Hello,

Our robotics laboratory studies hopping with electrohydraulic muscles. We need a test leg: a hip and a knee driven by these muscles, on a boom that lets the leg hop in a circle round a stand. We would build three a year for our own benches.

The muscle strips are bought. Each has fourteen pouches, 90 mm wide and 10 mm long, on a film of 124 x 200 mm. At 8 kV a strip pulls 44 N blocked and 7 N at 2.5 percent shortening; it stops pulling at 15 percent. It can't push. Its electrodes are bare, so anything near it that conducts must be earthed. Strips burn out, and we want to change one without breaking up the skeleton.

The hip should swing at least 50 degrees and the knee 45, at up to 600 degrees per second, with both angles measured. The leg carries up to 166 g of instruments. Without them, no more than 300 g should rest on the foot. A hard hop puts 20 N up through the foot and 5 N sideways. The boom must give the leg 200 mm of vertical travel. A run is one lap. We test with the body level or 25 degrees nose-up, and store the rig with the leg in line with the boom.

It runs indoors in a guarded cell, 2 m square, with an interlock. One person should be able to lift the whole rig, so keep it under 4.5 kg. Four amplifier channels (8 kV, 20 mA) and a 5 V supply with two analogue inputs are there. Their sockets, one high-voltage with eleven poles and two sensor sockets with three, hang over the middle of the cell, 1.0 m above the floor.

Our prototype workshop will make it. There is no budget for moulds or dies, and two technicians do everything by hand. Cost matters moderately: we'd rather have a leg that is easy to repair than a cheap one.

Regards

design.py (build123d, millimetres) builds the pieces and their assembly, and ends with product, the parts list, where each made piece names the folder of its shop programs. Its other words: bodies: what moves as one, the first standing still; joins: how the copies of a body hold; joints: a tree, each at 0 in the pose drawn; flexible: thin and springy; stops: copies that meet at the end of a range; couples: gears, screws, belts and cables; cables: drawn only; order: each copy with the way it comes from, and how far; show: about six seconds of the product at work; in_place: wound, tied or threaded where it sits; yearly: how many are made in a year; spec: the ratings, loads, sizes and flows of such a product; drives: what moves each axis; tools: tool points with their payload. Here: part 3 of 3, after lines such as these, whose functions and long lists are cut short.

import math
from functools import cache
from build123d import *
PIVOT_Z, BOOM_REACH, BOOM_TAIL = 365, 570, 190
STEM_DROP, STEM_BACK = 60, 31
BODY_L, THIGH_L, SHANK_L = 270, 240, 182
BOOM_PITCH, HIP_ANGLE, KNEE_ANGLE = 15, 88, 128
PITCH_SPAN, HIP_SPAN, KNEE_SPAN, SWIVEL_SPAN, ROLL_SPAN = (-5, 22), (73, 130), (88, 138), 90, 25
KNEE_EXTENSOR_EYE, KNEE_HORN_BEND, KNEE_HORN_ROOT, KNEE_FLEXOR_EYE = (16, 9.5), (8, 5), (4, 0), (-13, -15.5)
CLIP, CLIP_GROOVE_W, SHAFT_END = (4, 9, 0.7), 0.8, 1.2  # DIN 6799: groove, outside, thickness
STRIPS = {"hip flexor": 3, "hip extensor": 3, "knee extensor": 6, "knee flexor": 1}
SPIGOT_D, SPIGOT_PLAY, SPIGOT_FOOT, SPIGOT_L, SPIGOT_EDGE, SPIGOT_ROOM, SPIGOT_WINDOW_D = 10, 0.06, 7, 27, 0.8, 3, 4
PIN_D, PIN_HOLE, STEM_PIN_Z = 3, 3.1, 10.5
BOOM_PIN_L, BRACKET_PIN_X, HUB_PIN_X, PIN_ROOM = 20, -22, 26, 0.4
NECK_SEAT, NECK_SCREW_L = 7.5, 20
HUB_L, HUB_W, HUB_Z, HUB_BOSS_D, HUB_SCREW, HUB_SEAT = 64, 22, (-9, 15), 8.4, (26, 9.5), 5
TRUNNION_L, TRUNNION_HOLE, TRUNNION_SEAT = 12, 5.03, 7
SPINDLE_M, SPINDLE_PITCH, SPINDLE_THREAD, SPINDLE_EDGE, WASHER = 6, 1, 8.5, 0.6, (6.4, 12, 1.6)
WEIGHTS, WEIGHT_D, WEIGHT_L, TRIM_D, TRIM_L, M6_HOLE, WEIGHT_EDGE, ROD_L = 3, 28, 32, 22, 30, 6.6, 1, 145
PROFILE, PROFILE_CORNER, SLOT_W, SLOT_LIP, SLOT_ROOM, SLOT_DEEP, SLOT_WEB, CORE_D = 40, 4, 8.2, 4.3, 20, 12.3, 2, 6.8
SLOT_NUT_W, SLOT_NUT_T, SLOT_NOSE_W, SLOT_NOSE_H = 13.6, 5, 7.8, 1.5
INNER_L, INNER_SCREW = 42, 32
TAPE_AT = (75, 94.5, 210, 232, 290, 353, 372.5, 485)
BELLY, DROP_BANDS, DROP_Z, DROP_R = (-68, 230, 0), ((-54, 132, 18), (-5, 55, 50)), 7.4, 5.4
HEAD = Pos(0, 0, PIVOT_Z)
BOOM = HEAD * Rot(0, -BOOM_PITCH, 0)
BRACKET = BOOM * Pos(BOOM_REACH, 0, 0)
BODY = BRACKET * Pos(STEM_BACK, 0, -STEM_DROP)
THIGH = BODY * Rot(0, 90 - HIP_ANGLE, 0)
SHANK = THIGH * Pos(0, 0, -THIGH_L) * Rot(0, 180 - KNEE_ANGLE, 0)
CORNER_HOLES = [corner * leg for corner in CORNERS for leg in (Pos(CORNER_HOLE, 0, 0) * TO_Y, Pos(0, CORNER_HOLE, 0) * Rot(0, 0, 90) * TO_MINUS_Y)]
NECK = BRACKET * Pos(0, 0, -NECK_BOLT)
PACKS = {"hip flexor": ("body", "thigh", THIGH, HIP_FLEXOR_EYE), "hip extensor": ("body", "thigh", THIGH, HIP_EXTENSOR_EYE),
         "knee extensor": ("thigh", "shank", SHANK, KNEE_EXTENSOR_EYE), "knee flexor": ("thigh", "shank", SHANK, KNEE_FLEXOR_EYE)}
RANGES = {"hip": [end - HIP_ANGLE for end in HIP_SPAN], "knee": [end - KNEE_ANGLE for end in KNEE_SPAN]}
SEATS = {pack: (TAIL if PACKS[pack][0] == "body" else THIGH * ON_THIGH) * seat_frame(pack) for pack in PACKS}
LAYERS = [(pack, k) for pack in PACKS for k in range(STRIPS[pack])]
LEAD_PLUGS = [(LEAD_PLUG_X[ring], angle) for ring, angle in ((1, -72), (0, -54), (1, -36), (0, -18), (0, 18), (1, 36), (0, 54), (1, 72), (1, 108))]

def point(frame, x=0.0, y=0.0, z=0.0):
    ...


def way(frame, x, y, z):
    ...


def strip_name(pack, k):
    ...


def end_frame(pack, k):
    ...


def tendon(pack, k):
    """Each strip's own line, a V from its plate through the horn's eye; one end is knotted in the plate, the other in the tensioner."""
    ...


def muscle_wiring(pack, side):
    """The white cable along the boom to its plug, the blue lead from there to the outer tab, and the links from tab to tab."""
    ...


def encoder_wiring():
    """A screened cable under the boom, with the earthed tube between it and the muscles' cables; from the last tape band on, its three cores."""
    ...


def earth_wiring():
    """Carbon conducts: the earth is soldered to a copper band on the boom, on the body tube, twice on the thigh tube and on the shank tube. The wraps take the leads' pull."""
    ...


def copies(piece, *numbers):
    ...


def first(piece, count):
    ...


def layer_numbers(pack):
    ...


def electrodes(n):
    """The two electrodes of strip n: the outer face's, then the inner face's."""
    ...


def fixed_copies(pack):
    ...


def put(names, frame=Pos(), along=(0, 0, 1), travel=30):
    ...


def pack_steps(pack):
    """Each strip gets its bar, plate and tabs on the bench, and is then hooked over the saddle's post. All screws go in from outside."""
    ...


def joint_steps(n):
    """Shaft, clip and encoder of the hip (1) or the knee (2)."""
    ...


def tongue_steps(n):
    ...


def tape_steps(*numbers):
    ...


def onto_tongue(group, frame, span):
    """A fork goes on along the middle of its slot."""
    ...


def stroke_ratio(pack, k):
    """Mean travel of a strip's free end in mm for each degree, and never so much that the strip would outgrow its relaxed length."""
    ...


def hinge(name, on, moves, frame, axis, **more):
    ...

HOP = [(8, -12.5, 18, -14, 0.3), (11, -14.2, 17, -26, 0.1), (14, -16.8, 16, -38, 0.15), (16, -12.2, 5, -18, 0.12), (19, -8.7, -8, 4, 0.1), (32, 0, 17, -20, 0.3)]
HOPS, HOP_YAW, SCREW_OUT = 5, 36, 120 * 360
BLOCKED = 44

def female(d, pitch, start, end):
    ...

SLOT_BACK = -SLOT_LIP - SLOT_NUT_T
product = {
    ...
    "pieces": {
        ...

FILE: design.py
        "Inner connector": {"bought": "inner corner connector, slot 8", "material": "zinc", "finish": "zinc steel", "grams": 35,
                            "threads": [female(6, 1, [INNER_SCREW + SLOT_BACK, 0, -0.5], [INNER_SCREW + SLOT_BACK, 0, SLOT_BACK]),
                                        female(6, 1, [-0.5, 0, INNER_SCREW + SLOT_BACK], [SLOT_BACK, 0, INNER_SCREW + SLOT_BACK])]},
        "Rail nut": {"bought": "slot nut 8, M8", "material": "steel", "finish": "zinc steel", "grams": 9, "threads": [female(8, 1.25, [0, 0, -SLOT_LIP], [0, 0, SLOT_BACK])]},
        "Post nut": {"bought": "slot nut 8, M4", "material": "steel", "finish": "zinc steel", "grams": 7, "threads": [female(4, 0.7, [0, 0, SLOT_NOSE_H - SLOT_LIP], [0, 0, SLOT_BACK])]},
        "Neck screw": {"bought": f"ISO4762 M3x{NECK_SCREW_L}", "finish": "zinc steel"},
        "Clamp nut": {"bought": "ISO10511 M4", "finish": "blackened steel"},
        "Shaft clip": {"bought": f"DIN6799 {CLIP[0]}", "finish": "blackened steel"},
        **{name: {"bought": size} for name, size in {
            "Post bolt": "ISO10642 M8x60", "Rail screw": "ISO7380 M8x14", "Connector screw": "ISO4026 M6x10", "Post screw": "ISO7380 M4x12", "Yoke screw": "ISO7380 M4x12",
            "Spindle nut": f"ISO10511 M{SPINDLE_M}", "Spindle washer": f"ISO7089 M{SPINDLE_M}",
            "Yaw bearing outer": "BEARING 698", "Yaw bearing inner": "BEARING 698", "Pitch bearing outer": "BEARING 625", "Pitch bearing inner": "BEARING 625",
            "Cap screw": "ISO4762 M3x35", "Hub screw": "ISO7380 M4x16", "Clamp screw": "ISO7380 M4x20",
            "Cap nut": "ISO10511 M3", "Hub nut": "ISO10511 M4", "Neck nut": "ISO10511 M3", "Rod nut": "ISO10511 M6", "Weight rod": f"ROD M6x{ROD_L}",
            "Trunnion": f"ISO2338 5x{TRUNNION_L}", "Boom pin": f"ISO2338 {PIN_D}x{BOOM_PIN_L}"}.items()},
    },
    "bodies": {
        # The three plugs over the post sit in the sockets of the rack's overhead line, which is left out; they don't turn.
        "stand": ["Cross rail-1", "Harness plug-1", *copies("Inline plug", 3, 4)],
        "head": ["Yoke-1", *first("Yoke screw", 4), "Yaw spindle-1", "Spindle washer-1", "Spindle nut-1", "Yaw spacer-1", *first("Yaw bearing inner", 2), *first("Bearing cap", 2),
                 *first("Cap screw", 4), *first("Cap nut", 4), *first("Pitch bearing outer", 2), *first("Drop band", len(DROP_BANDS))],
        "boom": ["Boom hub-1", "Boom-1", *first("Boom pin", 2), *first("Trunnion", 2), *first("Pitch bearing inner", 2), *first("Hub screw", 2), *first("Hub nut", 2),
                 *first("Tape band", len(TAPE_AT)), *first("Lead plug", len(LEAD_PLUGS)), "Earth band-1", "Tube wrap-1", "Weight holder-1", "Holder cap-1", "Weight rod-1",
                 *first("Weight", WEIGHTS - 1), "Steel weight-1", "Trim weight-1", *first("Rod nut", 2), *first("Clamp screw", 4), *first("Clamp nut", 4)],
        "bracket": ["Boom bracket-1", "Bracket cap-1", *copies("Clamp screw", 5, 6, 7, 8), *copies("Clamp nut", 5, 6, 7, 8), "Neck nut-1", *first("Inline plug", 2)],
        "neck screw": ["Neck screw-1"],
        "body": ["Hip tongue-1", "Stem spigot-1", "Stem pin-1", "Body tube-1", "Earth band-2", "Tube wrap-2", "Tail adapter-1", *first("Joint bush", 2), "Encoder board-1", *first("Board dowel", 2),
                 "Board screw-1", "Encoder socket-1", "Encoder plug-1", *fixed_copies("hip flexor"), *fixed_copies("hip extensor")],
        "thigh": ["Hip fork-1", "Thigh tube-1", *copies("Earth band", 3, 4), *copies("Tube wrap", 3, 4), "Knee tongue-1", "Joint shaft-1", "Shaft clip-1", "Encoder magnet-1", *copies("Joint bush", 3, 4),
                  "Encoder board-2", *copies("Board dowel", 3, 4), "Board screw-2", "Encoder socket-2", "Encoder plug-2", *fixed_copies("knee extensor"), *fixed_copies("knee flexor")],
        "shank": ["Knee fork-1", "Shank tube-1", "Earth band-5", "Tube wrap-5", "Foot cap-1", "Joint shaft-2", "Shaft clip-2", "Encoder magnet-2"],
        **{strip_name(*layer): [f"Muscle end-{n}", f"Tendon plate-{n}", f"Tensioner-{n}"] for n, layer in enumerate(LAYERS, 1)},
    },

    "joins": [
        *[[f"{a}-1", f"{b} tube-1", "glue"] for a, b in (("Hip tongue", "Body"), ("Tail adapter", "Body"), ("Hip fork", "Thigh"), ("Knee tongue", "Thigh"), ("Knee fork", "Shank"))],
        ["Foot cap-1", "Shank tube-1", "press"], ["Neck nut-1", "Boom bracket-1", "glue"], ["Stem spigot-1", "Hip tongue-1", "glue"], ["Stem pin-1", "Stem spigot-1", "glue"],
        *[[f"{piece}-{n}", "Hip tongue-1" if n < 3 else "Knee tongue-1", how] for piece, how in (("Joint bush", "press"), ("Board dowel", "glue")) for n in (1, 2, 3, 4)],
        *[join for n in (1, 2) for join in (
            [f"Joint shaft-{n}", ("Hip fork-1", "Knee fork-1")[n - 1], "press"], [f"Encoder magnet-{n}", f"Joint shaft-{n}", "press"],
            [f"Encoder socket-{n}", f"Encoder board-{n}", "solder"], [f"Encoder plug-{n}", f"Encoder socket-{n}", "press"], [f"Boom pin-{n}", "Boom-1", "glue"],
            [f"Trunnion-{n}", "Boom hub-1", "glue"], [f"Pitch bearing inner-{n}", f"Trunnion-{n}", "press"], [f"Yaw bearing outer-{n}", "Post cap-1", "glue"])],
        *[[*pair, "glue"] for n in range(1, len(LAYERS) + 1) for pair in (
            (f"Muscle film-{2 * n}", f"Mount bar-{n}"), (f"Muscle end-{n}", f"Tendon plate-{n}"), (f"Tendon plate-{n}", f"Tensioner-{n}"))],
        # The tabs' adhesive conducts. The sleeves are shrunk on with heat
        *[[f"Contact tab-{2 * n - 1 + i}", electrodes(n)[(i + k) % 2], "glue"] for n, (_, k) in enumerate(LAYERS, 1) for i in (0, 1)],
        *[[f"Tab sleeve-{2 * p + 1 + i}", f"Contact tab-{2 * layer_numbers(pack)[-1] - 1 + i}", "press"] for p, pack in enumerate(PACKS) for i in (0, 1)],
        *[[band, "Boom-1", "tie"] for band in first("Tape band", len(TAPE_AT))],
        *[join for n, host in enumerate(("Boom-1", "Body tube-1", "Thigh tube-1", "Thigh tube-1", "Shank tube-1"), 1) for join in ([f"Earth band-{n}", host, "glue"], [f"Tube wrap-{n}", f"Earth band-{n}", "glue"])],
        # With 300 N in each M4 screw the bracket's clamp holds 2.4 N m on the boom when new, and 1.4 N m once the print has settled.
        # Nose-up, the push of a hop goes through the boom's two pins; with the body level it turns the bracket off its stop, and the clamp must hold 0.62 N m.
        ["Boom hub-1", "Boom-1", "clamp"], ["Weight holder-1", "Boom-1", "clamp"],
    ],
    "joints": [
        # There is no slip ring. A run is one lap, from half a turn back to half a turn on; then the boom is led back by hand.
        # Half a turn lays the loose cables of the hanging bundle at 1.5 degrees to its axis, and takes 0.2 mm of their length.
        hinge("boom yaw", "stand", "head", HEAD, (0, 0, 1)),
        # The boom has no drive or brake: let go, it falls until the foot lands. It meets its lower stop only in the working position, with the leg folded.
        hinge("boom pitch", "head", "boom", HEAD, (0, -1, 0), range=[end - BOOM_PITCH for end in PITCH_SPAN], holds_by="posed",
              after={"neck screw": SCREW_OUT, "bracket swivel": SWIVEL_SPAN, "bracket roll": ROLL_SPAN, "hip": RANGES["hip"][1], "knee": RANGES["knee"][0]}),
        # Roll and swivel are set by hand, with the packs discharged; each has a stop for the parked and one for the working position.
        hinge("bracket roll", "boom", "bracket", BRACKET, (1, 0, 0), range=[0, ROLL_SPAN], holds_by=["Bracket cap-1", "Boom-1"]),
        {**hinge("neck screw", "bracket", "neck screw", NECK, (0, 1, 0), range=[0, SCREW_OUT], pitch=0.5, comes_out=True), "type": "screw"},
        hinge("bracket swivel", "bracket", "body", BRACKET, (0, 0, 1), range=[0, SWIVEL_SPAN], holds_by=["Neck screw-1", "Stem spigot-1"], after={"neck screw": SCREW_OUT}),
        hinge("hip", "body", "thigh", THIGH, (0, -1, 0), range=RANGES["hip"]),
        hinge("knee", "thigh", "shank", SHANK, (0, -1, 0), range=RANGES["knee"]),
        *[{"name": strip_name(pack, k), "type": "slide", "on": PACKS[pack][0], "moves": strip_name(pack, k), "at": list(point(end_frame(pack, k))),
           "axis": list(way(SEATS[pack], 1, 0, 0)), "range": sorted(round(end * stroke_ratio(pack, k), 3) for end in RANGES[pack.split()[0]])} for pack, k in LAYERS],
    ],
    "stops": [*[{"joint": "boom pitch", "at": end - BOOM_PITCH, "between": ["Boom hub-1", "Yoke-1"]} for end in PITCH_SPAN],
              *[{"joint": "bracket roll", "at": end, "between": ["Boom pin-2", "Boom bracket-1"]} for end in (0, ROLL_SPAN)],
              *[{"joint": "bracket swivel", "at": end, "between": ["Hip tongue-1", "Boom bracket-1"]} for end in (0, SWIVEL_SPAN)]],
    # Each lever arm changes with the angle, between 9 and 21 mm; the ratio is its mean
    "couples": [{"follows": strip_name(pack, k), "drive": pack.split()[0], "ratio": stroke_ratio(pack, k), "cable": True} for pack, k in LAYERS],
    # At 8 kV a strip pulls 44 N blocked, 7 N at 2.5 % strain and 1 N at 10 %; a joint's whole range takes 9 to 13 %, and free strain is 15 %. A limp strip pulls straight from its bar to the eye,
    # so the knee extensor's arm is 9 mm in the crouch and 18 mm stretched. Each pack is strong only near the end of the range where it is tied (N m, at degrees):
    #   hip extensor   2.3 at 130, 0.4 at 119, 0.16 at 103, 0.07 at 88      hip flexor    1.9 at 73, 0.32 at 88, 0.14 at 106, 0.05 at 121
    #   knee extensor  2.5 at 88, 1.0 at 100, 0.5 at 112, 0.27 at 128       knee flexor   0.85 at 138, 0.15 at 128, 0.05 at 112
    # The ratings are the extensors': peak is blocked; rated is the hip's at 2.5 % strain and the knee's mean over the push from 88 to 132 degrees.
    "drives": [{"joint": joint, "by": [f"Muscle film-{2 * n - 1}", f"Muscle end-{n}"], "rated": rated, "peak": peak, "speed": 600}
               for joint, n, rated, peak in (("hip", layer_numbers("hip extensor")[0], 0.38, 2.3), ("knee", layer_numbers("knee extensor")[0], 0.8, 2.5))],
    "tools": [{"on": "Hip tongue-1", "at": list(point(BODY, -STEM_BACK)), "payload_kg": 0.166}],
    # Rails, all from the rack, which is left out; the cables end at the plugs that hang over the post:
    #   HV1 to HV4: four amplifiers, 0 to 8 kV, 20 mA each. One white cable, one lead plug and one blue lead reach the left tabs of one pack; the right tabs return
    #     the same way to that amplifier's current monitor, which also senses the pack's capacitance. Cables, leads and plugs are rated for 18 kV and 1 A.
    #   5 V, 15 mA: the acquisition unit feeds both encoder boards through screened three-core cables, and reads their angles on two analogue inputs. The screens are earthed at the rack.
    #   Earth: the harness plug's ninth pole, soldered to the copper bands on boom, body tube, thigh tube and shank tube.
    #   Stop: electrodes and tabs are bare, so the leg must run behind a guard. Its interlock, the stop button and a bridge between the harness plug's last two poles lie in the enable of all
    #     four amplifiers, whose bleed resistors discharge the packs (about 1 J in the largest). Each tab is touched with an earthing stick before the leg is handled. There are no brakes and no fans.
    "cables": [*[leg for layer in LAYERS for leg in tendon(*layer)], *[run for pack in PACKS for side in (1, -1) for run in muscle_wiring(pack, side)], *encoder_wiring(), *earth_wiring()],
    "order": [
        {"put": ["Cross rail-1"]},
        put("Inner connector-1", along=(0, 1, 0), travel=100), put("Inner connector-2", along=(0, -1, 0), travel=100),
        put("Post-1", travel=40), put("Post bolt-1", along=(0, 0, -1), travel=65),
        put(copies("Connector screw", 1, 3), travel=15), put("Connector screw-2", along=(0, 1, 0), travel=15), put("Connector screw-4", along=(0, -1, 0), travel=15),
        put("Rail nut-2", along=(0, -1, 0), travel=40), put("Rail nut-4", along=(0, 1, 0), travel=40),
        put("Foot rail-1", along=(0, -1, 0)), put("Foot rail-2", along=(0, 1, 0)),
        put(copies("Rail nut", 1, 3), along=(1, 0, 0), travel=220), put(first("Corner bracket", 2), travel=40),
        *[put(f"Rail screw-{n}", place, travel=16) for n, place in enumerate(CORNER_HOLES, 1)],
        put(first("Post nut", 2), travel=15),
        {"group": "pivot", "steps": [
            {"put": ["Post cap-1"]}, put(["Yaw bearing outer-2", "Yaw bearing inner-2"], travel=20), put("Yaw spacer-1", travel=12),
            put(["Yaw bearing outer-1", "Yaw bearing inner-1"], travel=10), put("Yaw spindle-1", travel=30), put("Yoke-1", travel=10), put(first("Yoke screw", 4), travel=50),
            put("Spindle washer-1", along=(0, 0, -1), travel=25), put("Spindle nut-1", along=(0, 0, -1), travel=25)]},
        put("@pivot", travel=20), put("Post screw-1", along=(0, 1, 0), travel=15), put("Post screw-2", along=(0, -1, 0), travel=15),
        {"group": "hub", "steps": [{"put": ["Boom hub-1"]}, put(first("Hub nut", 2), along=(0, 1, 0), travel=10), put(first("Hub screw", 2), along=(0, -1, 0), travel=20),
                                   *[step for n, side in ((1, 1), (2, -1)) for step in (
            put(f"Trunnion-{n}", along=(0, side, 0), travel=10), put([f"Pitch bearing outer-{n}", f"Pitch bearing inner-{n}"], along=(0, side, 0), travel=8))]]},
        put("@hub", along=(-1, 0, 0), travel=60), put(first("Bearing cap", 2), along=(-1, 0, 0), travel=25),
        put(first("Cap nut", 4), along=(1, 0, 0), travel=10), put(first("Cap screw", 4), along=(-1, 0, 0), travel=40),
        put("Boom-1", BOOM, (1, 0, 0), BOOM_TAIL + HUB_L), put(first("Boom pin", 2), along=(0, -1, 0), travel=25),
        {"group": "counterweight", "steps": [
            {"put": ["Weight holder-1"]}, put("Rod nut-1", BOOM, travel=15), put("Weight rod-1", BOOM, (0, 0, -1), 15),
            *[put(name, BOOM, (0, 0, -1), ROD_L) for name in (*first("Weight", WEIGHTS - 1), "Steel weight-1", "Trim weight-1", "Rod nut-2")]]},
        put("@counterweight", BOOM, (0, 0, -1), 10), put("Holder cap-1", BOOM, travel=10),
        put(first("Clamp nut", 4), BOOM, (0, 0, -1), 10), put(first("Clamp screw", 4), BOOM, travel=25),
        put("Boom bracket-1", BOOM, (0, 0, -1), 10), put("Bracket cap-1", BOOM, travel=10),
        put(copies("Clamp nut", 5, 7), along=(0, -1, 0), travel=10), put(copies("Clamp nut", 6, 8), along=(0, 1, 0), travel=10), put(copies("Clamp screw", 5, 6, 7, 8), BOOM, travel=25),
        {"group": "leg", "steps": [
            {"put": ["Hip tongue-1"]}, *tongue_steps(1), put("Stem spigot-1", BODY, travel=20), put("Stem pin-1", along=(0, -1, 0), travel=16),
            put("Body tube-1", BODY, (-1, 0, 0), 35), put("Tail adapter-1", BODY, (-1, 0, 0), 20), *tape_steps(2),
            *pack_steps("hip flexor"), *pack_steps("hip extensor"),
            {"group": "thigh", "steps": [{"put": ["Knee tongue-1"]}, *tongue_steps(2), put("Thigh tube-1", THIGH), put("Hip fork-1", THIGH), *tape_steps(3, 4),
                                         *pack_steps("knee extensor"), *pack_steps("knee flexor")]},
            onto_tongue("@thigh", THIGH, HIP_SPAN), *joint_steps(1),
            {"group": "shank", "steps": [{"put": ["Knee fork-1"]}, put("Shank tube-1", SHANK, (0, 0, -1)), put("Foot cap-1", SHANK, (0, 0, -1), 15), *tape_steps(5)]},
            onto_tongue("@shank", SHANK, KNEE_SPAN), *joint_steps(2)]},
        put("@leg", BOOM, (0, 0, -1), SPIGOT_L), put("Neck nut-1", along=(0, -1, 0), travel=10), put("Neck screw-1", along=(0, 1, 0), travel=25),
        put("Inline plug-1", along=(0, -1, 0), travel=20), put("Inline plug-2", along=(0, 1, 0), travel=20), put(["Harness plug-1", *copies("Inline plug", 3, 4)]),
        put(first("Lead plug", len(LEAD_PLUGS)), BOOM, (1, 0, 0), 10), *tape_steps(1),
        {"put": [*first("Tape band", len(TAPE_AT)), *first("Drop band", len(DROP_BANDS))], "in_place": "wound"},
    ],
    "show": [
        {"move": {"neck screw": SCREW_OUT}, "seconds": 0.2},
        {"move": {"bracket swivel": SWIVEL_SPAN, "bracket roll": ROLL_SPAN, "hip": HOP[0][2], "knee": HOP[0][3]}, "seconds": 0.8},
        {"move": {"neck screw": 0}, "seconds": 0.2},
        *[{"move": {"boom yaw": n * HOP_YAW + yaw, "boom pitch": pitch, "hip": hip, "knee": knee}, "seconds": seconds}
          for n in range(HOPS) for yaw, pitch, hip, knee, seconds in HOP],
    ],
    # The pack's pull on the knee's horn closes through the thigh tube, at the hip fork's post.
    "spec": {"grams": 3525, "loads": [
        *[{"on": "Foot cap-1", "newtons": newtons, "way": along, "at": list(point(SHANK, 0, 0, -SHANK_L))} for newtons, along in ((20, [0, 0, 1]), (5, [0, 1, 0]))],
        {"on": "Knee fork-1", "newtons": STRIPS["knee extensor"] * BLOCKED, "way": list(way(SEATS["knee extensor"], -1, 0, 0)), "at": list(point(SHANK, KNEE_EXTENSOR_EYE[0], 0, KNEE_EXTENSOR_EYE[1]))}]},
}
